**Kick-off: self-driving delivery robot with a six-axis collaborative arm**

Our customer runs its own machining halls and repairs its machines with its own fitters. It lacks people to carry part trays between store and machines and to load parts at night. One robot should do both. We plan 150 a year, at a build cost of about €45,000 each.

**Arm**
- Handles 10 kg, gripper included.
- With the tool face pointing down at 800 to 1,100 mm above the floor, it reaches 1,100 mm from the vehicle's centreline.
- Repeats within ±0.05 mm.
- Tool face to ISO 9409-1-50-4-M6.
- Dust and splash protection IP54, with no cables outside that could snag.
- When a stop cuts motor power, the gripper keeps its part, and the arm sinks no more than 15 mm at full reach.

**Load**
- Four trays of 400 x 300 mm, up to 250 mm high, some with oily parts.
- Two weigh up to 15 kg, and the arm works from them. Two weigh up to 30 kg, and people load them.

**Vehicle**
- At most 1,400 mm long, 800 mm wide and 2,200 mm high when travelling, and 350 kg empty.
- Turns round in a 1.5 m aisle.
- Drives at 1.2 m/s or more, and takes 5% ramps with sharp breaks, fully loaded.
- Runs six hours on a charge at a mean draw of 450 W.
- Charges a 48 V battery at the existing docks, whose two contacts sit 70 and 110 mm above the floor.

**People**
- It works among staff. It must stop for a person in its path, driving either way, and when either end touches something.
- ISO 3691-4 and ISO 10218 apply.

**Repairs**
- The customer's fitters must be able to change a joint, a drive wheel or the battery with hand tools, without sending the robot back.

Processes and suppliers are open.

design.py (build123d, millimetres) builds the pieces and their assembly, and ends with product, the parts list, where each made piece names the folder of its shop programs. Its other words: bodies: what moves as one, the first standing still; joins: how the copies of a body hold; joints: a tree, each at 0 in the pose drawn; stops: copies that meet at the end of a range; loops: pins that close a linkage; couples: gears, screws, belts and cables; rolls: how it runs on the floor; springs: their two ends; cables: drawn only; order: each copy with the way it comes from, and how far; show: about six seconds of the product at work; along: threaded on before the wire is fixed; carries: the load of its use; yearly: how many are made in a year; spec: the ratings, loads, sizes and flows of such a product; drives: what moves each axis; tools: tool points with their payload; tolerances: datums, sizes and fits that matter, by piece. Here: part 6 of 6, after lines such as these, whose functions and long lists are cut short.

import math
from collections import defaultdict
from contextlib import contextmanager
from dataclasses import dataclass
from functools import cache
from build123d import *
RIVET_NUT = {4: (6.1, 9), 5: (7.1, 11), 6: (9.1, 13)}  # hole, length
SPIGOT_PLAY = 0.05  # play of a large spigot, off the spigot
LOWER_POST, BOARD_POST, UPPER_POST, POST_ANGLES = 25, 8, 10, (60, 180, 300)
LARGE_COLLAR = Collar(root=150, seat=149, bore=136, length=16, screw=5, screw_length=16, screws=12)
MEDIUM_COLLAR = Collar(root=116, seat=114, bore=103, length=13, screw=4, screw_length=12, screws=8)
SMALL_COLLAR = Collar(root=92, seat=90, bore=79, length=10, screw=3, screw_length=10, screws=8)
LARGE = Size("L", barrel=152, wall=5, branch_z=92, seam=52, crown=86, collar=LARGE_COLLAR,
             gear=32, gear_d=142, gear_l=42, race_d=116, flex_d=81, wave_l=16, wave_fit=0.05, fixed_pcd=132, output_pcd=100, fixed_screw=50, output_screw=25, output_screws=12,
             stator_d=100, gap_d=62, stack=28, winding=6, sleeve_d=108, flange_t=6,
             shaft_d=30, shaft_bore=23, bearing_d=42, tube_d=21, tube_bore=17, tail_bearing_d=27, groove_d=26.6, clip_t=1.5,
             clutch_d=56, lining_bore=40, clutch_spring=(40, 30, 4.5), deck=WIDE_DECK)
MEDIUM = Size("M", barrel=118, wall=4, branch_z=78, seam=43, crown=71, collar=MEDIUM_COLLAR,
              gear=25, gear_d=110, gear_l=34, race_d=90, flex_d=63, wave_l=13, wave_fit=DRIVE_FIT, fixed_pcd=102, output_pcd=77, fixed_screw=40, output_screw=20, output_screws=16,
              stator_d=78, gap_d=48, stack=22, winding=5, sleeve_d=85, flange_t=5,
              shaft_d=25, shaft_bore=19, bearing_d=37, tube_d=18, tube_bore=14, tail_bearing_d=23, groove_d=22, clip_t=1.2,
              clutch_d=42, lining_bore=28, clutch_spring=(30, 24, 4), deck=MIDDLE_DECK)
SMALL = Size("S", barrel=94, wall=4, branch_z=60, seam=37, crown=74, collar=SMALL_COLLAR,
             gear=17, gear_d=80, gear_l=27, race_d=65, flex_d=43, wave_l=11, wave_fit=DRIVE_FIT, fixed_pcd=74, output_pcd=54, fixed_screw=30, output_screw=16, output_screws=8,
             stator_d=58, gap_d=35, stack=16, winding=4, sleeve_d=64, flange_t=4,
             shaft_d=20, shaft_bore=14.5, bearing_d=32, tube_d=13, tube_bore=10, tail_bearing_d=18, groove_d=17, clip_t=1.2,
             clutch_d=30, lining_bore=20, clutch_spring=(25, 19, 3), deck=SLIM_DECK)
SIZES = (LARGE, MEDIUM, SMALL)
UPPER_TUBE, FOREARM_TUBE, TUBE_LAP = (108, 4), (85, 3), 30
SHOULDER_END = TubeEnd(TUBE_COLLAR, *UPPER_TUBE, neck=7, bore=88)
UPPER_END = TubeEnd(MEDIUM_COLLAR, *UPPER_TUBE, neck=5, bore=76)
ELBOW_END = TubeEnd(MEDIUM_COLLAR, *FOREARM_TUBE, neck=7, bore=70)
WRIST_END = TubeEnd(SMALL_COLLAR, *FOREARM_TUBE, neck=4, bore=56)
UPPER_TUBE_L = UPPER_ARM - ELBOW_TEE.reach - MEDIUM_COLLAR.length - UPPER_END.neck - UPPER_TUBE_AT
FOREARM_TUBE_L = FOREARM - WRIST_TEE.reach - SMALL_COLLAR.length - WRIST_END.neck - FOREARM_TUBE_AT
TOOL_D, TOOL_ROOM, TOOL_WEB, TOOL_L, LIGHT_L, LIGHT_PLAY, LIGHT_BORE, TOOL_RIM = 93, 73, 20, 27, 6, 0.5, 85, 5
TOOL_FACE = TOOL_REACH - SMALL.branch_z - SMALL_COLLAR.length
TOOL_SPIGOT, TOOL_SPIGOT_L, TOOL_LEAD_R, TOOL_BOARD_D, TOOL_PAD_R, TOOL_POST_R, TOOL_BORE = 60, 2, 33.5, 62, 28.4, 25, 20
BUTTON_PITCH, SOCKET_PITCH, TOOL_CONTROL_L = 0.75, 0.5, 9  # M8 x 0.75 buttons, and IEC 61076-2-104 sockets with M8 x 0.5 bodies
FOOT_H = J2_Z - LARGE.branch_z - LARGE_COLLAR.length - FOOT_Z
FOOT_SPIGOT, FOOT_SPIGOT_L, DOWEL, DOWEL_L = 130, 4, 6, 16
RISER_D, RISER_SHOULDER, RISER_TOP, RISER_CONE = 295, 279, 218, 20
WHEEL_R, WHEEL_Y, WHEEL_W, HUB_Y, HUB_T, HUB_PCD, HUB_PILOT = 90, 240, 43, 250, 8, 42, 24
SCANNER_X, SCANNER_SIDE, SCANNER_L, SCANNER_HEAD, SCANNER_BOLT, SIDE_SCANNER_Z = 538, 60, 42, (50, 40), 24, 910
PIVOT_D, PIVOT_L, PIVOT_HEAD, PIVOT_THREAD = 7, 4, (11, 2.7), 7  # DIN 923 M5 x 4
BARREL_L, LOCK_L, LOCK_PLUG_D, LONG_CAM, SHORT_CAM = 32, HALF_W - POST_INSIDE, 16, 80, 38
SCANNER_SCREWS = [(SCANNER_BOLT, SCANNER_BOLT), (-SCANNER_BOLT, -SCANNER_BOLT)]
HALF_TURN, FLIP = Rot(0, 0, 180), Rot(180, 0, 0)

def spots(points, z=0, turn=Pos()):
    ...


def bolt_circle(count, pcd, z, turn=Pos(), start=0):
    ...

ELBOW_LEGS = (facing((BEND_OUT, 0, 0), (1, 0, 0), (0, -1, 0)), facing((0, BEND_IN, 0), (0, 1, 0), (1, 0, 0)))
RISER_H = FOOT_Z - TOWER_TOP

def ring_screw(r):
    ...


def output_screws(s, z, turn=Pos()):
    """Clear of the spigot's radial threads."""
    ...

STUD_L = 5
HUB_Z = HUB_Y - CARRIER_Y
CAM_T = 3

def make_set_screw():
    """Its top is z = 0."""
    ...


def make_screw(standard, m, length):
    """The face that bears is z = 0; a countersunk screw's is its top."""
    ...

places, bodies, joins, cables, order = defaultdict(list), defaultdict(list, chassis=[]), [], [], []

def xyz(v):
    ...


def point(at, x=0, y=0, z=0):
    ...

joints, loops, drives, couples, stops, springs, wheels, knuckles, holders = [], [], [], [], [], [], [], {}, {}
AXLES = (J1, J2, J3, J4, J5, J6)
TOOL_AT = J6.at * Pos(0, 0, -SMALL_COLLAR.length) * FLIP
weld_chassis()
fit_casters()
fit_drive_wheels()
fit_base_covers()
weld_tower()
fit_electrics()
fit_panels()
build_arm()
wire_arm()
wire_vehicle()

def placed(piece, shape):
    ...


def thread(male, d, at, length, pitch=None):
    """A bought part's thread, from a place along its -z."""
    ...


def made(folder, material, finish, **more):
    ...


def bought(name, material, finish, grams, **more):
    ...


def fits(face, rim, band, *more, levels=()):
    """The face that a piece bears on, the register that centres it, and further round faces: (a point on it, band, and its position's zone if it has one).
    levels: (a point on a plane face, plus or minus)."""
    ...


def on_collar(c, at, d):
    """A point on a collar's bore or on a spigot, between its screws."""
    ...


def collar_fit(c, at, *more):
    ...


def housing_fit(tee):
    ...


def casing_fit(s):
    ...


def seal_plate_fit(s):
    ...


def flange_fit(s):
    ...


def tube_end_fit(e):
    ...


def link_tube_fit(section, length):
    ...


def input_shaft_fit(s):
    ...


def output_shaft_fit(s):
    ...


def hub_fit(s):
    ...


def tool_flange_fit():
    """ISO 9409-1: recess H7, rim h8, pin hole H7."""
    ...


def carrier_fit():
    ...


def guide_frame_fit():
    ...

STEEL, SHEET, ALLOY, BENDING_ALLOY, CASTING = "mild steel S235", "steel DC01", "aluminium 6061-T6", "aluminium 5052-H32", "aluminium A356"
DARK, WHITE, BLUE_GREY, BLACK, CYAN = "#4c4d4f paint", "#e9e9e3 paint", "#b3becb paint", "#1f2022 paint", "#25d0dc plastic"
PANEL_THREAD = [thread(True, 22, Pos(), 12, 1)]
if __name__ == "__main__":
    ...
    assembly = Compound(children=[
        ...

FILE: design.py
        *placed("Countersunk screw M4x12, thread lock", make_screw("ISO10642", 4, 12)),  # Countersunk screw M4x12, thread lock
        *placed("Countersunk screw M5x16, thread lock", make_screw("ISO10642", 5, 16)),  # Countersunk screw M5x16, thread lock
        *placed("Set screw M3x5, thread lock", make_set_screw()),  # Set screw M3x5, thread lock
    ])

product = {
    "name": "Mobile cobot: six-axis arm on a delivery robot",
    "yearly": 150,
    "pieces": {
        "Floor plate": made("floor_plate", STEEL, DARK),
        "Web": made("web", STEEL, DARK),
        "Bulkhead": made("bulkhead", STEEL, DARK),
        "Caster bridge": made("caster_bridge", STEEL, DARK),
        "Caster rib": made("caster_rib", STEEL, DARK),
        "Contact bracket": made("contact_bracket", STEEL, DARK),
        "Cover lug": made("cover_lug", STEEL, DARK),
        "Cover post": made("cover_post", STEEL, DARK),
        "Corner lug": made("corner_lug", STEEL, DARK),
        "Deck": made("deck", STEEL, DARK),
        "Mid plate": made("mid_plate", STEEL, DARK),
        "Arm plate": made("arm_plate", STEEL, DARK),
        "Scanner rail": made("scanner_rail", STEEL, DARK),
        "Slot post": made("slot_post", STEEL, DARK),
        "Deck pillar": made("deck_pillar", STEEL, DARK),
        "Lower post": made("lower_post", STEEL, DARK),
        "Upper post": made("upper_post", STEEL, DARK),
        "Upper lock post": made("upper_lock_post", STEEL, DARK),
        "Side rail": made("side_rail", STEEL, DARK),
        "Battery sill": made("battery_sill", STEEL, DARK),
        "Cross rail": made("cross_rail", STEEL, DARK),
        "Battery tray": made("battery_tray", SHEET, DARK),
        "Battery stop": made("battery_stop", STEEL, DARK),
        "Hold-down rail": made("hold_down_rail", STEEL, DARK),
        "Shelf wall": made("shelf_wall", SHEET, DARK),
        "Bay frame": made("bay_frame", STEEL, DARK),
        "Shelf lug": made("shelf_lug", STEEL, DARK),
        "Bay cover": made("bay_cover", SHEET, DARK),
        "Electrical plate": made("electrical_plate", ALLOY, "aluminium"),
        "Wheel carrier": made("wheel_carrier", ALLOY, "aluminium"),
        "Guide frame": made("guide_frame", ALLOY, "aluminium"),
        "Guide rod": bought("hardened, ground and hard-chromed shaft 16 f7 x 170, chamfered", "steel", "chrome", 267),
        "Suspension spring": made("suspension_spring", "spring steel", "blackened steel"),
        "Guide bush": bought("sintered bronze bush 16 x 20 x 50", "bronze", "bronze", 38),
        "Wheel motor": bought("planetary gearbox servo motor 48 V 400 W 3000 rpm (3800 at most) 20:1 with encoder and 2 N m brake",
                              "aluminium", "black paint", 1700),
        "Wheel gearbox": bought("planetary gearbox servo motor 48 V 400 W 3000 rpm (3800 at most) 20:1 with encoder and 2 N m brake", "steel", "steel", 2600),
        "Gearbox output": bought("planetary gearbox servo motor 48 V 400 W 3000 rpm (3800 at most) 20:1 with encoder and 2 N m brake", "steel",
                                 "steel", 800, threads=[thread(False, 6, at, 14) for at in bolt_circle(6, HUB_PCD, HUB_Z)]),
        "Wheel hub": bought("drive wheel 180 x 43, polyurethane on steel", "steel", "steel", 1800),
        "Tyre": bought("drive wheel 180 x 43, polyurethane on steel", "polyurethane", "#2a2a2a rubber", 370),
        "Caster plate": bought("swivel caster 70 mm, 200 kg, crowned tread, ball bearings", "steel", "zinc steel", 480),
        "Caster fork": bought("swivel caster 70 mm, 200 kg, crowned tread, ball bearings", "steel", "zinc steel", 420),
        "Caster wheel": bought("swivel caster 70 mm, 200 kg, crowned tread, ball bearings", "polyurethane", "#3a3a3a rubber", 260),
        "Near side cover": made("near_side_cover", SHEET, DARK),
        "Far side cover": made("far_side_cover", SHEET, DARK),
        "Charging end cover": made("charging_end_cover", SHEET, DARK),
        "Leading end cover": made("leading_end_cover", SHEET, DARK),
        "Charging slot floor": made("charging_slot_floor", SHEET, DARK),
        "Leading slot floor": made("leading_slot_floor", SHEET, DARK),
        "Vee slot wall": made("vee_slot_wall", SHEET, DARK),
        "Corner light": made("corner_light", "acrylic", CYAN),
        "Post light": made("post_light", "acrylic", CYAN),
        "LED strip": bought("LED strip module 24 V 1 W", "plastic", "white plastic", 3),
        "Wheel cap": made("wheel_cap", "ABS", "#4c4d4f plastic"),
        "Safety edge": bought("pressure-sensitive safety edge on its rail, formed to the outline", "rubber EPDM", "#1c1c1c rubber", 270),
        "Contact block": made("contact_block", "acetal (POM)", "#8d9094 plastic"),
        "Charging contact": made("charging_contact", "copper", "copper"),
        "Terminal sleeve": made("terminal_sleeve", "copper", "copper"),
        "Cable lug": bought("crimp cable lug 10 mm2 M4, angled, tinned", "copper", "nickel", 4),
        "End skirt": made("end_skirt", BENDING_ALLOY, WHITE),
        "Side skirt": made("side_skirt", BENDING_ALLOY, WHITE),
        "Lower shelf": made("lower_shelf", ALLOY, "aluminium"),
        "Lower shelf mat": made("lower_shelf_mat", "rubber NBR", "#545557 rubber"),
        "Upper shelf": made("upper_shelf", ALLOY, "aluminium"),
        "Upper shelf mat": made("upper_shelf_mat", "rubber NBR", "#545557 rubber"),
        "Near lower door": made("near_lower_door", SHEET, DARK),
        "Near side panel": made("near_side_panel", BENDING_ALLOY, WHITE),
        "Far lower door": made("far_lower_door", SHEET, DARK),
        "Far side panel": made("far_side_panel", BENDING_ALLOY, WHITE),
        "Upper door": made("upper_door", SHEET, DARK),
        "Upper side panel": made("upper_side_panel", BENDING_ALLOY, WHITE),
        "Lower end panel": made("lower_end_panel", BENDING_ALLOY, WHITE),
        "Isolator end panel": made("isolator_end_panel", BENDING_ALLOY, WHITE),
        "Upper end panel": made("upper_end_panel", BENDING_ALLOY, WHITE),
        "Battery hatch": made("battery_hatch", BENDING_ALLOY, WHITE),
        "Nameplate": made("nameplate", BENDING_ALLOY, "aluminium"),
        "Top cover": made("top_cover", SHEET, "#38393b paint"),
        "Scanner guard": made("scanner_guard", STEEL, DARK),
        "Guard foot": made("guard_foot", STEEL, DARK),
        "Scanner hanger": made("scanner_hanger", SHEET, DARK),
        "Stop well": made("stop_well", ALLOY, "aluminium"),
        "Scanner": bought("safety laser scanner 270 degrees 24 V 4 W with Ethernet data output", "aluminium", "#6f9fd0 paint", 210,
                          threads=[thread(False, 3, at, 8) for at in spots(SCANNER_SCREWS, -SCANNER_L, FLIP)]),
        "Scanner window": bought("safety laser scanner 270 degrees 24 V 4 W with Ethernet data output", "PC", "#d81820 plastic", 40),
        "Battery": bought("lithium iron phosphate battery 48 V 75 Ah with protection, thermistor and a fused, switched charge port",
                          "steel", "#2c3440 paint", 36000),
        "Arm controller": bought("DC arm controller 42 to 59 V 60 A peak with safety board", "aluminium", "#80858a paint", 2500),
        "Wheel servo drive": bought("servo drive 48 V 30 A peak with safe torque off, safe speed output and brake output", "aluminium", "black paint", 550),
        "Braking resistor": bought("braking resistor 2.2 ohm 100 W, 2 kJ a pulse", "aluminium", "aluminium", 180),
        "Navigation computer": bought("fanless navigation computer 24 V 30 W with radio", "aluminium", "#50555a paint", 1400),
        "Safety controller": bought("two-channel safety controller 24 V", "plastic", "yellow plastic", 600),
        "DC converter": bought("DC converter 48 V to 24 V 10 A, fused", "aluminium", "aluminium", 420),
        "Contactor": bought("DC contactor 48 V 80 A, 24 V coil", "plastic", "black plastic", 330),
        "Main fuse": bought("fuse 58 V 63 A in holder", "plastic", "black plastic", 120),
        "Busbar": bought("two-pole busbar 100 A with branch fuses", "plastic", "grey plastic", 220),
        "Precharge unit": bought("precharge unit 48 V: 22 ohm 25 W resistor, relay with 24 V coil and bus voltage monitor", "plastic", "grey plastic", 90),
        "Ethernet switch": bought("Ethernet switch, eight ports, 24 V 3 W", "aluminium", "#50555a paint", 160),
        "Brake release relay": bought("brake release relay 24 V, two fused 1 A outputs with diodes and a signal contact", "plastic", "grey plastic", 70),
        "Link fuse": bought("electronic fuse 24 V 2.5 A with active current limit", "plastic", "grey plastic", 40),
        "Antenna": bought("self-adhesive puck antenna 2.4 and 5 GHz", "plastic", "black plastic", 25),
        "Emergency stop collar": bought("emergency stop button 22 mm, two NC contacts", "plastic", "#f0d010 plastic", 35, threads=PANEL_THREAD),
        "Emergency stop button": bought("emergency stop button 22 mm, two NC contacts", "plastic", "#e01010 plastic", 15),
        "Button bezel": bought("illuminated push button 22 mm 24 V", "stainless steel", "stainless steel", 25, threads=PANEL_THREAD),
        "Selector bezel": bought("selector switch 22 mm 24 V", "stainless steel", "stainless steel", 25, threads=PANEL_THREAD),
        "Start button": bought("illuminated push button 22 mm 24 V", "PC", "#9fdc9a plastic", 2),
        "Halt button": bought("illuminated push button 22 mm 24 V", "PC", "#eb9a9a plastic", 2),
        "Reset button": bought("illuminated push button 22 mm 24 V", "PC", "#e6e49a plastic", 2),
        "Mode button": bought("selector switch 22 mm 24 V", "PC", "#66686a plastic", 2),
        "Status lamp": bought("illuminated push button 22 mm 24 V", "PC", "#b8b4e6 plastic", 2),
        "Power button": bought("illuminated push button 22 mm 24 V", "PC", "#20a4dc plastic", 2),
        "Service socket": bought("Ethernet panel socket 22 mm with cap", "plastic", "#3c3d3f plastic", 25, threads=PANEL_THREAD),
        "Cam lock": bought("cam lock 22 mm, quarter turn, with a detent at each end", "zinc", "chrome", 50, threads=PANEL_THREAD),
        "Lock plug": bought("cam lock 22 mm, quarter turn, with a detent at each end", "zinc", "chrome", 45,
                            threads=[thread(False, 5, Pos(0, 0, -LOCK_L - CAM_T) * FLIP, 9)]),
        "Hinge knuckle": bought("weld-on hinge knuckle 6 x 20", "steel", DARK, 4),
        "Hinge pin": bought("knurled hinge pin 3 x 40", "stainless steel", "stainless steel", 2.5),
        "Door stay": made("door_stay", "stainless steel 304", "stainless steel"),
        "Stay lug": made("stay_lug", STEEL, DARK),
        "Stay boss": made("stay_boss", STEEL, DARK),
        "Stay screw, thread lock": bought("shoulder screw DIN 923 M5 x 4", "steel", "zinc steel", 4, threads=[thread(True, 5, Pos(), PIVOT_THREAD)]),
        "Key switch": bought("key switch 22 mm 24 V, brake release", "zinc", "chrome", 55, threads=PANEL_THREAD),
        "Long lock cam": bought("lock cam 80 mm", "steel", "zinc steel", 38),
        "Short lock cam": bought("lock cam 38 mm", "steel", "zinc steel", 20),
        "Main isolator": bought("battery isolator switch 48 V 100 A", "plastic", "#c82820 plastic", 90, threads=PANEL_THREAD),
        "Hatch handle": bought("flush lift handle", "zinc", "black paint", 110, threads=PANEL_THREAD),
        "Panel nut": bought("panel nut M22 x 1", "brass", "nickel", 7, threads=[thread(False, 22, Pos(), 5, 1)]),
        "Lock washer": {"bought": "ISO7089 M5"},
        "Battery plug": bought("keyed, latching battery plug, two poles 100 A", "plastic", "grey plastic", 90),
        "Charge plug": bought("round, keyed, latching charge plug, two poles 50 A", "plastic", "blue plastic", 70),
        "Deck grommet": bought("open grommet 30 mm", "rubber EPDM", "black rubber", 3),
        "Duct grommet": bought("grommet strip for 6 mm plate, cut to length", "rubber EPDM", "black rubber", 10),
        "Clinch nut M3": {"bought": "CLINCH M3"},
        "Clinch nut M4": {"bought": "CLINCH M4"},
        "Rivet nut M4": bought("blind rivet nut M4, small head", "steel", "zinc steel", 1, threads=[thread(False, 4, Pos(0, 0, -4), RIVET_NUT[4][1] - 4)]),
        "Rivet nut M5": bought("blind rivet nut M5, small head", "steel", "zinc steel", 2, threads=[thread(False, 5, Pos(0, 0, -5), RIVET_NUT[5][1] - 5)]),
        "Rivet nut M6": bought("blind rivet nut M6, small head", "steel", "zinc steel", 3, threads=[thread(False, 6, Pos(0, 0, -6), RIVET_NUT[6][1] - 6)]),
        "Pendant grommet": bought("membrane grommet 40 mm", "rubber EPDM", "black rubber", 8),
        "Riser": made("riser", ALLOY, BLACK),
        "Foot": made("foot", ALLOY, BLUE_GREY),
        "Dowel": {"bought": "ISO2338 6x16"},
        "Clocking pin": {"bought": "ISO2338 3x8"},
        "Base housing": made("base_housing", CASTING, BLUE_GREY),
        "Shoulder housing": made("shoulder_housing", CASTING, BLUE_GREY),
        "Elbow housing": made("elbow_housing", CASTING, BLUE_GREY),
        "Wrist housing": made("wrist_housing", CASTING, BLUE_GREY),
        "Elbow bend": made("elbow_bend", CASTING, BLUE_GREY),
        "Large band": made("large_band", "rubber EPDM", "#a9b4c2 rubber"),
        "Shoulder band": made("shoulder_band", "rubber EPDM", "#a9b4c2 rubber"),
        "Medium band": made("medium_band", "rubber EPDM", "#a9b4c2 rubber"),
        "Small band": made("small_band", "rubber EPDM", "#a9b4c2 rubber"),
        "Shoulder tube end": made("shoulder_tube_end", ALLOY, BLUE_GREY),
        "Upper tube end": made("upper_tube_end", ALLOY, BLUE_GREY),
        "Elbow tube end": made("elbow_tube_end", ALLOY, BLUE_GREY),
        "Wrist tube end": made("wrist_tube_end", ALLOY, BLUE_GREY),
        "Upper arm tube": made("upper_arm_tube", ALLOY, "aluminium"),
        "Forearm tube": made("forearm_tube", ALLOY, "aluminium"),
        "Joint cap L": made("joint_cap_l", "ABS", "#b3becb plastic"),
        "Motor casing L": made("motor_casing_l", ALLOY, "aluminium"),
        "Input shaft L": made("input_shaft_l", "alloy steel 42CrMo4", "steel"),
        "Output flange L": made("output_flange_l", "steel C45", "blackened steel"),
        "Clutch washer L": made("clutch_washer_l", "spring steel", "blackened steel"),
        "Cap gasket L": made("cap_gasket_l", "foam", "#8f99a6 foam"),
        "Shaft liner L": bought("flanged cable bush 17 mm", "PA6", "black plastic", 0.5),
        "Output shaft L": made("output_shaft_l", "steel C45", "blackened steel"),
        "Brake disc L": made("brake_disc_l", "wear steel 450 HB", "blackened steel"),
        "Flexspline and outer bearing ring L": bought("strain wave reducer size 32 100:1, hat type with crossed roller bearing and seal",
                                                      "steel", "steel", 1450),
        "Circular spline and inner bearing ring L": bought("strain wave reducer size 32 100:1, hat type with crossed roller bearing and seal", "steel", "steel",
                1250, threads=[thread(False, LARGE.screw, at, 2.5 * LARGE.screw) for at in output_screws(LARGE, 0, FLIP)]),
        "Wave generator L": bought("strain wave reducer size 32 100:1, hat type with crossed roller bearing and seal", "steel", "steel", 330),
        "Motor stator L": bought("frameless servo motor 100 mm 48 V 1200 W, 3.7 N m at 3100 rpm, 43 A peak", "steel", "copper", 1150),
        "Motor rotor L": bought("frameless servo motor 100 mm 48 V 1200 W, 3.7 N m at 3100 rpm, 43 A peak", "steel", "blackened steel", 330),
        "Bearing inner ring L": bought("ball bearing 6806 30 x 42 x 7", "steel", "steel", 10),
        "Bearing outer ring L": bought("ball bearing 6806 30 x 42 x 7", "steel", "steel", 15),
        "Bearing wave spring L": bought("wave spring for bearing 6806, 3.5 free, 40 N at 2", "spring steel", "blackened steel", 1),
        "Clutch wave spring L": bought("crest-to-crest wave spring 40 x 30, 8 free, 260 N at 4.5", "spring steel", "blackened steel", 7),
        "Friction lining L": bought("organic friction lining 56 x 40 x 0.8", "phenolic laminate", "#4a3b2c plastic", 1.8),
        "Circlip L": bought("circlip DIN 471 28 x 1.5", "spring steel", "blackened steel", 2, flexible=True),
        "Bore snap ring L": bought("snap ring without lugs for a 42 mm bore, 2 x 1.2", "spring steel", "blackened steel", 2.3, flexible=True),
        "Shaft snap ring L": bought("snap ring without lugs for a 30 mm shaft, 2 x 1.2", "spring steel", "blackened steel", 1.7, flexible=True),
        "O-ring L": bought("O-ring 82 x 1.5 NBR", "rubber NBR", "black rubber", 1),
        "Motor encoder ring L": bought("incremental magnetic encoder ring, bore 31", "steel", "#3a3028 plastic", 14),
        "Output encoder ring L": bought("absolute magnetic encoder ring on a hub, bore 20", "steel", "#3a3028 plastic", 42,
                                        threads=[thread(False, 3, ring_screw(LARGE.ring_d / 2), (LARGE.ring_d - LARGE.tail_d) / 2)]),
        "Encoder hub L": made("encoder_hub_l", ALLOY, "aluminium"),
        "Tail bearing inner ring L": bought("ball bearing 6704-2RS 20 x 27 x 4", "steel", "steel", 2),
        "Tail bearing outer ring L": bought("ball bearing 6704-2RS 20 x 27 x 4", "steel", "steel", 3),
        "Seal plate L": made("seal_plate_l", ALLOY, "aluminium"),
        "Shaft seal L": bought("rotary shaft seal 35 x 42 x 4 NBR", "rubber NBR", "black rubber", 2),
        "Lead grommet L": bought("sleeve grommet for a 8.5 mm hole", "rubber NBR", "black rubber", 0.2),
        "Encoder reader L": bought("dual encoder reader 3.3 V, 19 bit absolute with battery-free turn counter, and incremental, size L", "FR4", "#1d4f8c plastic", 24),
        "Drive board L": made("drive_board_l", "FR4", "green"),
        "Motor plug L": bought("keyed plug and socket, three latch-in crimp contacts 60 A", "plastic", "yellow plastic", 9),
        "Cable holder L": bought("cable tie saddle for an M3 screw, size L", "PA6", "white plastic", 1),
        "Cable bush L": bought("slit multi-hole cable insert for a 17 mm bore, three holes", "rubber NBR", "black rubber", 2),
        "Heat spreader L": made("heat_spreader_l", ALLOY, "aluminium"),
        "Joint cap M": made("joint_cap_m", "ABS", "#b3becb plastic"),
        "Motor casing M": made("motor_casing_m", ALLOY, "aluminium"),
        "Input shaft M": made("input_shaft_m", "alloy steel 42CrMo4", "steel"),
        "Output flange M": made("output_flange_m", "steel C45", "blackened steel"),
        "Clutch washer M": made("clutch_washer_m", "spring steel", "blackened steel"),
        "Cap gasket M": made("cap_gasket_m", "foam", "#8f99a6 foam"),
        "Shaft liner M": bought("flanged cable bush 14 mm", "PA6", "black plastic", 0.5),
        "Output shaft M": made("output_shaft_m", "steel C45", "blackened steel"),
        "Brake disc M": made("brake_disc_m", "wear steel 450 HB", "blackened steel"),
        "Flexspline and outer bearing ring M": bought("strain wave reducer size 25 100:1, hat type with crossed roller bearing and seal",
                                                      "steel", "steel", 700),
        "Circular spline and inner bearing ring M": bought("strain wave reducer size 25 100:1, hat type with crossed roller bearing and seal", "steel", "steel",
                600, threads=[thread(False, MEDIUM.screw, at, 2.5 * MEDIUM.screw) for at in output_screws(MEDIUM, 0, FLIP)]),
        "Wave generator M": bought("strain wave reducer size 25 100:1, hat type with crossed roller bearing and seal", "steel", "steel", 150),
        "Motor stator M": bought("frameless servo motor 78 mm 48 V 700 W, 1.7 N m at 3900 rpm, 25 A peak", "steel", "copper", 590),
        "Motor rotor M": bought("frameless servo motor 78 mm 48 V 700 W, 1.7 N m at 3900 rpm, 25 A peak", "steel", "blackened steel", 170),
        "Bearing inner ring M": {"bought": "BEARING 6805"},
        "Bearing outer ring M": {"bought": "BEARING 6805"},
        "Bearing wave spring M": bought("wave spring for bearing 6805, 3.5 free, 40 N at 2", "spring steel", "blackened steel", 1),
        "Clutch wave spring M": bought("crest-to-crest wave spring 30 x 24, 7.5 free, 160 N at 4", "spring steel", "blackened steel", 3),
        "Friction lining M": bought("organic friction lining 42 x 28 x 0.8", "phenolic laminate", "#4a3b2c plastic", 1.0),
        "Circlip M": bought("circlip DIN 471 23 x 1.2", "spring steel", "blackened steel", 2),
        "Bore snap ring M": bought("snap ring without lugs for a 37 mm bore, 2 x 1.2", "spring steel", "blackened steel", 2.0, flexible=True),
        "Shaft snap ring M": bought("snap ring without lugs for a 25 mm shaft, 2 x 1.2", "spring steel", "blackened steel", 1.4, flexible=True),
        "O-ring M": bought("O-ring 64 x 1.5 NBR", "rubber NBR", "black rubber", 1),
        "Motor encoder ring M": bought("incremental magnetic encoder ring, bore 27", "steel", "#3a3028 plastic", 12),
        "Output encoder ring M": bought("absolute magnetic encoder ring on a hub, bore 17", "steel", "#3a3028 plastic", 35,
                                        threads=[thread(False, 3, ring_screw(MEDIUM.ring_d / 2), (MEDIUM.ring_d - MEDIUM.tail_d) / 2)]),
        "Encoder hub M": made("encoder_hub_m", ALLOY, "aluminium"),
        "Tail bearing inner ring M": bought("ball bearing 6703-2RS 17 x 23 x 4", "steel", "steel", 2),
        "Tail bearing outer ring M": bought("ball bearing 6703-2RS 17 x 23 x 4", "steel", "steel", 3),
        "Seal plate M": made("seal_plate_m", ALLOY, "aluminium"),
        "Shaft seal M": bought("rotary shaft seal 30 x 37 x 4 NBR", "rubber NBR", "black rubber", 2),
        "Lead grommet M": bought("sleeve grommet for a 7 mm hole", "rubber NBR", "black rubber", 0.2),
        "Encoder reader M": bought("dual encoder reader 3.3 V, 19 bit absolute with battery-free turn counter, and incremental, size M", "FR4", "#1d4f8c plastic", 16),
        "Drive board M": made("drive_board_m", "FR4", "green"),
        "Motor plug M": bought("keyed plug and socket, three latch-in crimp contacts 30 A", "plastic", "yellow plastic", 4),
        "Cable holder M": bought("cable tie saddle for an M3 screw, size M", "PA6", "white plastic", 1),
        "Cable bush M": bought("slit multi-hole cable insert for a 14 mm bore, three holes", "rubber NBR", "black rubber", 1.5),
        "Heat spreader M": made("heat_spreader_m", ALLOY, "aluminium"),
        "Joint cap S": made("joint_cap_s", "ABS", "#b3becb plastic"),
        "Motor casing S": made("motor_casing_s", ALLOY, "aluminium"),
        "Input shaft S": made("input_shaft_s", "alloy steel 42CrMo4", "steel"),
        "Output flange S": made("output_flange_s", "aluminium 7075-T6", "aluminium"),
        "Clutch washer S": made("clutch_washer_s", "spring steel", "blackened steel"),
        "Cap gasket S": made("cap_gasket_s", "foam", "#8f99a6 foam"),
        "Shaft liner S": bought("flanged cable bush 10 mm", "PA6", "black plastic", 0.5),
        "Output shaft S": made("output_shaft_s", "steel C45", "blackened steel"),
        "Brake disc S": made("brake_disc_s", "wear steel 450 HB", "blackened steel"),
        "Flexspline and outer bearing ring S": bought("strain wave reducer size 17 100:1, hat type with crossed roller bearing and seal",
                                                      "steel", "steel", 290),
        "Circular spline and inner bearing ring S": bought("strain wave reducer size 17 100:1, hat type with crossed roller bearing and seal", "steel", "steel",
                240, threads=[thread(False, SMALL.screw, at, 2.5 * SMALL.screw) for at in output_screws(SMALL, 0, FLIP)]),
        "Wave generator S": bought("strain wave reducer size 17 100:1, hat type with crossed roller bearing and seal", "steel", "steel", 60),
        "Motor stator S": bought("frameless servo motor 58 mm 48 V 250 W, 0.6 N m at 3900 rpm, 10 A peak", "steel", "copper", 250),
        "Motor rotor S": bought("frameless servo motor 58 mm 48 V 250 W, 0.6 N m at 3900 rpm, 10 A peak", "steel", "blackened steel", 65),
        "Bearing inner ring S": {"bought": "BEARING 6804"},
        "Bearing outer ring S": {"bought": "BEARING 6804"},
        "Bearing wave spring S": bought("wave spring for bearing 6804, 3.5 free, 40 N at 2", "spring steel", "blackened steel", 1),
        "Clutch wave spring S": bought("crest-to-crest wave spring 25 x 19, 6.5 free, 80 N at 3", "spring steel", "blackened steel", 2),
        "Friction lining S": bought("organic friction lining 30 x 20 x 0.8", "phenolic laminate", "#4a3b2c plastic", 0.8),
        "Circlip S": bought("circlip DIN 471 18 x 1.2", "spring steel", "blackened steel", 2),
        "Bore snap ring S": bought("snap ring without lugs for a 32 mm bore, 2 x 1.2", "spring steel", "blackened steel", 1.7, flexible=True),
        "Shaft snap ring S": bought("snap ring without lugs for a 20 mm shaft, 2 x 1.2", "spring steel", "blackened steel", 1.1, flexible=True),
        "O-ring S": bought("O-ring 44 x 1.5 NBR", "rubber NBR", "black rubber", 1),
        "Motor encoder ring S": bought("incremental magnetic encoder ring, bore 22", "steel", "#3a3028 plastic", 10),
        "Output encoder ring S": bought("absolute magnetic encoder ring on a hub, bore 12", "steel", "#3a3028 plastic", 28,
                                        threads=[thread(False, 3, ring_screw(SMALL.ring_d / 2), (SMALL.ring_d - SMALL.tail_d) / 2)]),
        "Encoder hub S": made("encoder_hub_s", ALLOY, "aluminium"),
        "Tail bearing inner ring S": bought("ball bearing 6701-2RS 12 x 18 x 4", "steel", "steel", 2),
        "Tail bearing outer ring S": bought("ball bearing 6701-2RS 12 x 18 x 4", "steel", "steel", 3),
        "Seal plate S": made("seal_plate_s", ALLOY, "aluminium"),
        "Shaft seal S": bought("rotary shaft seal 25 x 32 x 4 NBR", "rubber NBR", "black rubber", 2),
        "Lead grommet S": bought("sleeve grommet for a 5.5 mm hole", "rubber NBR", "black rubber", 0.2),
        "Encoder reader S": bought("dual encoder reader 3.3 V, 19 bit absolute with battery-free turn counter, and incremental, size S", "FR4", "#1d4f8c plastic", 12),
        "Drive board S": made("drive_board_s", "FR4", "green"),
        "Motor plug S": bought("keyed plug and socket, three latch-in crimp contacts 15 A", "plastic", "yellow plastic", 3),
        "Cable holder S": bought("cable tie saddle for an M3 screw, size S", "PA6", "white plastic", 1),
        "Cable bush S": bought("slit multi-hole cable insert for a 10 mm bore, three holes", "rubber NBR", "black rubber", 0.8),
        "Tool cable bush": bought("slit multi-hole cable insert for a 10 mm bore, four holes", "rubber NBR", "black rubber", 0.8),
        "Shoulder cable tie": bought("cable tie 2.5 x 100, heat stabilised", "PA6", "black plastic", 0.2, flexible=True),
        "Cable tie": bought("cable tie 2.5 x 80, heat stabilised", "PA6", "black plastic", 0.15, flexible=True),
        "Tool cable tie": bought("cable tie 2.5 x 60, heat stabilised", "PA6", "black plastic", 0.15, flexible=True),
        "Gap pad": bought("soft insulating thermal gap pad 20 x 10 x 2, 5 W/m K, self-adhesive", "silicone", "#7f9cc0 rubber", 1),
        "Base clutch wave spring": bought("crest-to-crest wave spring 40 x 30, 8 free, 80 N at 4.5", "spring steel", "blackened steel", 5),
        "Spring washer M4": {"bought": "DIN137 M4"},
        "Spring washer M5": {"bought": "DIN137 M5"},
        "Brake solenoid": bought("brake solenoid 48 V with sprung catch pin, 4 mm stroke", "steel", "zinc steel", 16),
        "Long standoff": bought("hexagon standoff M3 x 25, male and female", "brass", "brass", 5,
                                threads=[thread(True, 3, Pos(), STUD_L), thread(False, 3, Pos(0, 0, LOWER_POST), 6)]),
        "Short standoff": bought("hexagon standoff M3 x 10, male and female", "brass", "brass", 2,
                                 threads=[thread(True, 3, Pos(), STUD_L), thread(False, 3, Pos(0, 0, UPPER_POST), 6)]),
        "Board standoff": bought("hexagon standoff M3 x 8, male and female", "brass", "brass", 1.5,
                                 threads=[thread(True, 3, Pos(), STUD_L), thread(False, 3, Pos(0, 0, BOARD_POST), 6)]),
        "Bus plug": bought("insulated single-pole plug and socket 60 A", "plastic", "yellow plastic", 2),

        "Link plug": bought("keyed plug and socket, four poles 3 A", "plastic", "white plastic", 0.5),
        "Angled link plug": bought("keyed plug and side-entry socket, four poles 3 A", "plastic", "white plastic", 0.5),
        "Stacking plug": bought("keyed board-to-board connector, six poles, 8 mm stack", "plastic", "black plastic", 1),
        "Signal plug": bought("keyed plug and socket, 1.25 mm pitch", "plastic", "white plastic", 1),
        "Tool housing": made("tool_housing", ALLOY, "black anodised"),
        "Tool flange": made("tool_flange", "aluminium 7075-T6", "black anodised"),
        "Light ring": made("light_ring", "acrylic", CYAN),
        "Tool plug": bought("blanking plug for a 20 mm bore", "rubber NBR", "black rubber", 1.5),
        "LED ring": bought("side-emitting LED ring 24 V 1 W", "plastic", "white plastic", 4),
        "Tool board": made("tool_board", "FR4", "green"),
        "Teach button": bought("push button M8 x 0.75 24 V with panel seal", "plastic", "white plastic", 4,
                               threads=[thread(True, 8, Pos(), TOOL_CONTROL_L, BUTTON_PITCH)]),
        "Tool socket": bought("M8 panel socket, four poles, body M8 x 0.5 with panel seal", "brass", "nickel", 6,
                              threads=[thread(True, 8, Pos(), TOOL_CONTROL_L, SOCKET_PITCH)]),
        "Button screw M3x4, thread lock": {"bought": "ISO7380 M3x4"},
        "Button screw M3x6, thread lock": {"bought": "ISO7380 M3x6"},
        "Button screw M3x6, nylon patch": {"bought": "ISO7380 M3x6"},
        "Button screw M3x10, thread lock": {"bought": "ISO7380 M3x10"},
        "Button screw M4x6, thread lock": {"bought": "ISO7380 M4x6"},
        "Button screw M4x6, nylon patch": {"bought": "ISO7380 M4x6"},
        "Button screw M4x8, thread lock": {"bought": "ISO7380 M4x8"},
        "Button screw M4x8, nylon patch": {"bought": "ISO7380 M4x8"},
        "Button screw M4x10": {"bought": "ISO7380 M4x10"},
        "Button screw M4x10, thread lock": {"bought": "ISO7380 M4x10"},
        "Button screw M4x12, thread lock": {"bought": "ISO7380 M4x12"},
        "Button screw M4x16": {"bought": "ISO7380 M4x16"},
        "Button screw M4x20": {"bought": "ISO7380 M4x20"},
        "Button screw M5x8, thread lock": {"bought": "ISO7380 M5x8"},
        "Button screw M5x12, thread lock": {"bought": "ISO7380 M5x12"},
        "Button screw M5x16": {"bought": "ISO7380 M5x16"},
        "Button screw M5x16, thread lock": {"bought": "ISO7380 M5x16"},
        "Cap screw M3x8, thread lock": {"bought": "ISO4762 M3x8"},
        "Cap screw M3x12, nylon patch": {"bought": "ISO4762 M3x12"},
        "Cap screw M3x16, thread lock": {"bought": "ISO4762 M3x16"},
        "Cap screw M3x30, thread lock": {"bought": "ISO4762 M3x30"},
        "Cap screw M3x35, thread lock": {"bought": "ISO4762 M3x35"},
        "Cap screw M4x20, thread lock": {"bought": "ISO4762 M4x20"},
        "Cap screw M4x40, thread lock": {"bought": "ISO4762 M4x40"},
        "Cap screw M5x12, thread lock": {"bought": "ISO4762 M5x12"},
        "Cap screw M5x25, thread lock": {"bought": "ISO4762 M5x25"},
        "Cap screw M5x50, thread lock": {"bought": "ISO4762 M5x50"},
        "Cap screw M6x12": {"bought": "ISO4762 M6x12"},
        "Cap screw M6x20, thread lock": {"bought": "ISO4762 M6x20"},
        "Cap screw M6x25, thread lock": {"bought": "ISO4762 M6x25"},
        "Cap screw M8x12, thread lock": {"bought": "ISO4762 M8x12"},
        "Cap screw M8x20, thread lock": {"bought": "ISO4762 M8x20"},
        "Cap screw M8x25, thread lock": {"bought": "ISO4762 M8x25"},
        "Cap screw M10x25, thread lock": {"bought": "ISO4762 M10x25"},
        "Cap screw M10x35, thread lock": {"bought": "ISO4762 M10x35"},
        "Countersunk screw M3x10, thread lock": {"bought": "ISO10642 M3x10"},
        "Countersunk screw M3x16, nylon patch": {"bought": "ISO10642 M3x16"},
        "Countersunk screw M4x12, thread lock": {"bought": "ISO10642 M4x12"},
        "Countersunk screw M5x16, thread lock": {"bought": "ISO10642 M5x16"},
        "Set screw M3x5, thread lock": {"bought": "ISO4026 M3x5"},
    },
    "tolerances": {
        **{j.housing: housing_fit(j.tee) for j in AXLES},
        **{f"{piece} {s.tag}": fit(s) for s in SIZES for piece, fit in (("Motor casing", casing_fit), ("Output flange", flange_fit), ("Input shaft", input_shaft_fit),
                                                                        ("Output shaft", output_shaft_fit), ("Encoder hub", hub_fit), ("Seal plate", seal_plate_fit))},
        **{f"{word} tube end": tube_end_fit(e) for word, e in (("Shoulder", SHOULDER_END), ("Upper", UPPER_END), ("Elbow", ELBOW_END), ("Wrist", WRIST_END))},
        "Upper arm tube": link_tube_fit(UPPER_TUBE, UPPER_TUBE_L),
        "Forearm tube": link_tube_fit(FOREARM_TUBE, FOREARM_TUBE_L),
        "Riser": fits((RISER_TOP / 2 - 3, 0, RISER_H), (FOOT_SPIGOT / 2, 0, RISER_H - 3), "H8"),
        "Foot": collar_fit(LARGE_COLLAR, Pos(0, 0, FOOT_H), (((FOOT_SPIGOT - SPIGOT_PLAY) / 2, 0, -FOOT_SPIGOT_L / 2), "h7")),
        "Elbow bend": collar_fit(MEDIUM_COLLAR, ELBOW_LEGS[0], (on_collar(MEDIUM_COLLAR, ELBOW_LEGS[1], MEDIUM_COLLAR.bore), "H8")),
        "Tool housing": collar_fit(SMALL_COLLAR, FLIP, ((TOOL_SPIGOT / 2, 0, TOOL_L - TOOL_SPIGOT_L / 2), "H7")),
        "Tool flange": tool_flange_fit(),
        "Wheel carrier": carrier_fit(),
        "Guide frame": guide_frame_fit(),
    },
    "bodies": bodies,
    "joins": joins,
    "joints": joints,
    "loops": loops,
    "stops": stops,
    "couples": couples,
    "springs": springs,
    "drives": drives,
    "rolls": {"along": [1, 0, 0], "wheels": wheels},
    "tools": [{"on": "Tool flange-1", "at": xyz(point(TOOL_AT, z=TOOL_FACE)), "payload_kg": 10}],
    "carries": [{"on": [f"{word} shelf-{k}"], "newtons": newtons} for word, newtons in (("Lower", 300), ("Upper", 150)) for k in (1, 2)],
    # 48 V rail: battery (75 Ah, 100 A peak), plug, 63 A fuse, isolator, two contactors in series, busbar, and a return to the plug; 16 mm2 cores.
    #   The precharge unit bridges the second contactor only: the first closes, the drives' capacitors fill through 22 ohm, then the second closes.
    #   The first contactor cuts the bus even if the precharge relay sticks; the voltage monitor finds that at the next start and refuses it.
    #   The busbar feeds the arm controller (60 A peak) and both wheel servo drives (30 A peak each; the arm stands still while the wheels accelerate),
    #   each by an orange core and a black return; the braking resistor has two cores to its drive.
    #   The resistor takes 1.5 kW of braking power. Each wheel drive has a cable to its motor and brake, one to its encoder,
    #   a CAN lead to the navigation computer, and one to the safety controller for safe torque off, safe brake and safe speed.
    # Arm bus: two 48 V cores (6 mm2 to the shoulder, 4 to the elbow, 2.5 to the wrists) and the link's four loose wires (24 V, return and a CAN pair),
    #   from the arm controller through every hollow shaft and plugged into each drive board in turn; the link goes on to the tool board.
    #   The link's 24 V has a 2.5 A fuse of its own. Each tool socket's 24 V comes through a current-limiting switch, and its output protects itself.
    #   Each drive board (45, 25 and 11 A peak) has three leads to its stator and one to its brake solenoid, and plugs onto its encoder reader.
    #   It makes its 12 V and 3.3 V from either supply, so that encoders and gripper stay alive when the 48 V is cut.
    # 24 V rail: converter (10 A), fed ahead of the contactors, for the computer, the Ethernet switch, the brake release relay, the arm controller's logic
    #   with the link, and the safety controller, which feeds the four scanners, the lamps and the lights.
    #   The switch joins the scanners' data, the service socket and the computer, whose two antennas sit under the deck in the scanners' slots.
    # Stop circuit: six stop buttons, two safety edges and four scanners each have a cable to the safety controller.
    #   A scanner asks for a powered, monitored standstill (category 2). A button or an edge ramps the drives down (category 1); after 0.5 s the safety
    #   controller takes the wheel drives' torque off, lets their brakes in and drops both contactors, and the arm's brakes fall in.
    #   Either key switch works the release relay, which feeds 24 V straight to both wheel brakes and tells the safety controller to keep the torque off.
    # The arm controller plans every move and stop by the moment at the floor, the foot's moment plus its shear times the foot's height: under 300 N m
    #   across the vehicle (the casters lift at 390) and 200 N m about the upright (the wheel brakes hold 232). On a power loss J1's clutch slips at 136 N m.
    # The charging contacts run to the battery's charge port, which is dead until it sees a charger.
    # Power leads are single cores; the cores of each other cable are drawn as one
    "cables": cables,
    "order": order,
    "show": [
        {"move": {"roll": 400}, "seconds": 1.5},
        {"move": {"J2 shoulder": 88, "J3 elbow": 18, "J4 wrist 1": -16}, "seconds": 1.5},
        {"move": {"J2 shoulder": 40, "J3 elbow": -10, "J4 wrist 1": 60}, "seconds": 1},
        {"move": {"J1 base": -90, "J2 shoulder": 85, "J3 elbow": -55, "J4 wrist 1": 20, "J5 wrist 2": 45, "J6 wrist 3": 360}, "seconds": 2.5},
        {"move": {j.name: 0 for j in AXLES}, "seconds": 2},
    ],
    "spec": {
        "grams": 316000,
        "size": [1241, 716, 1939],
        "volts": 48,
        "watts": 450,
        "run_hours": 6,
        "mates": [["Tool flange-1", "PCD 50"]],
    },
}
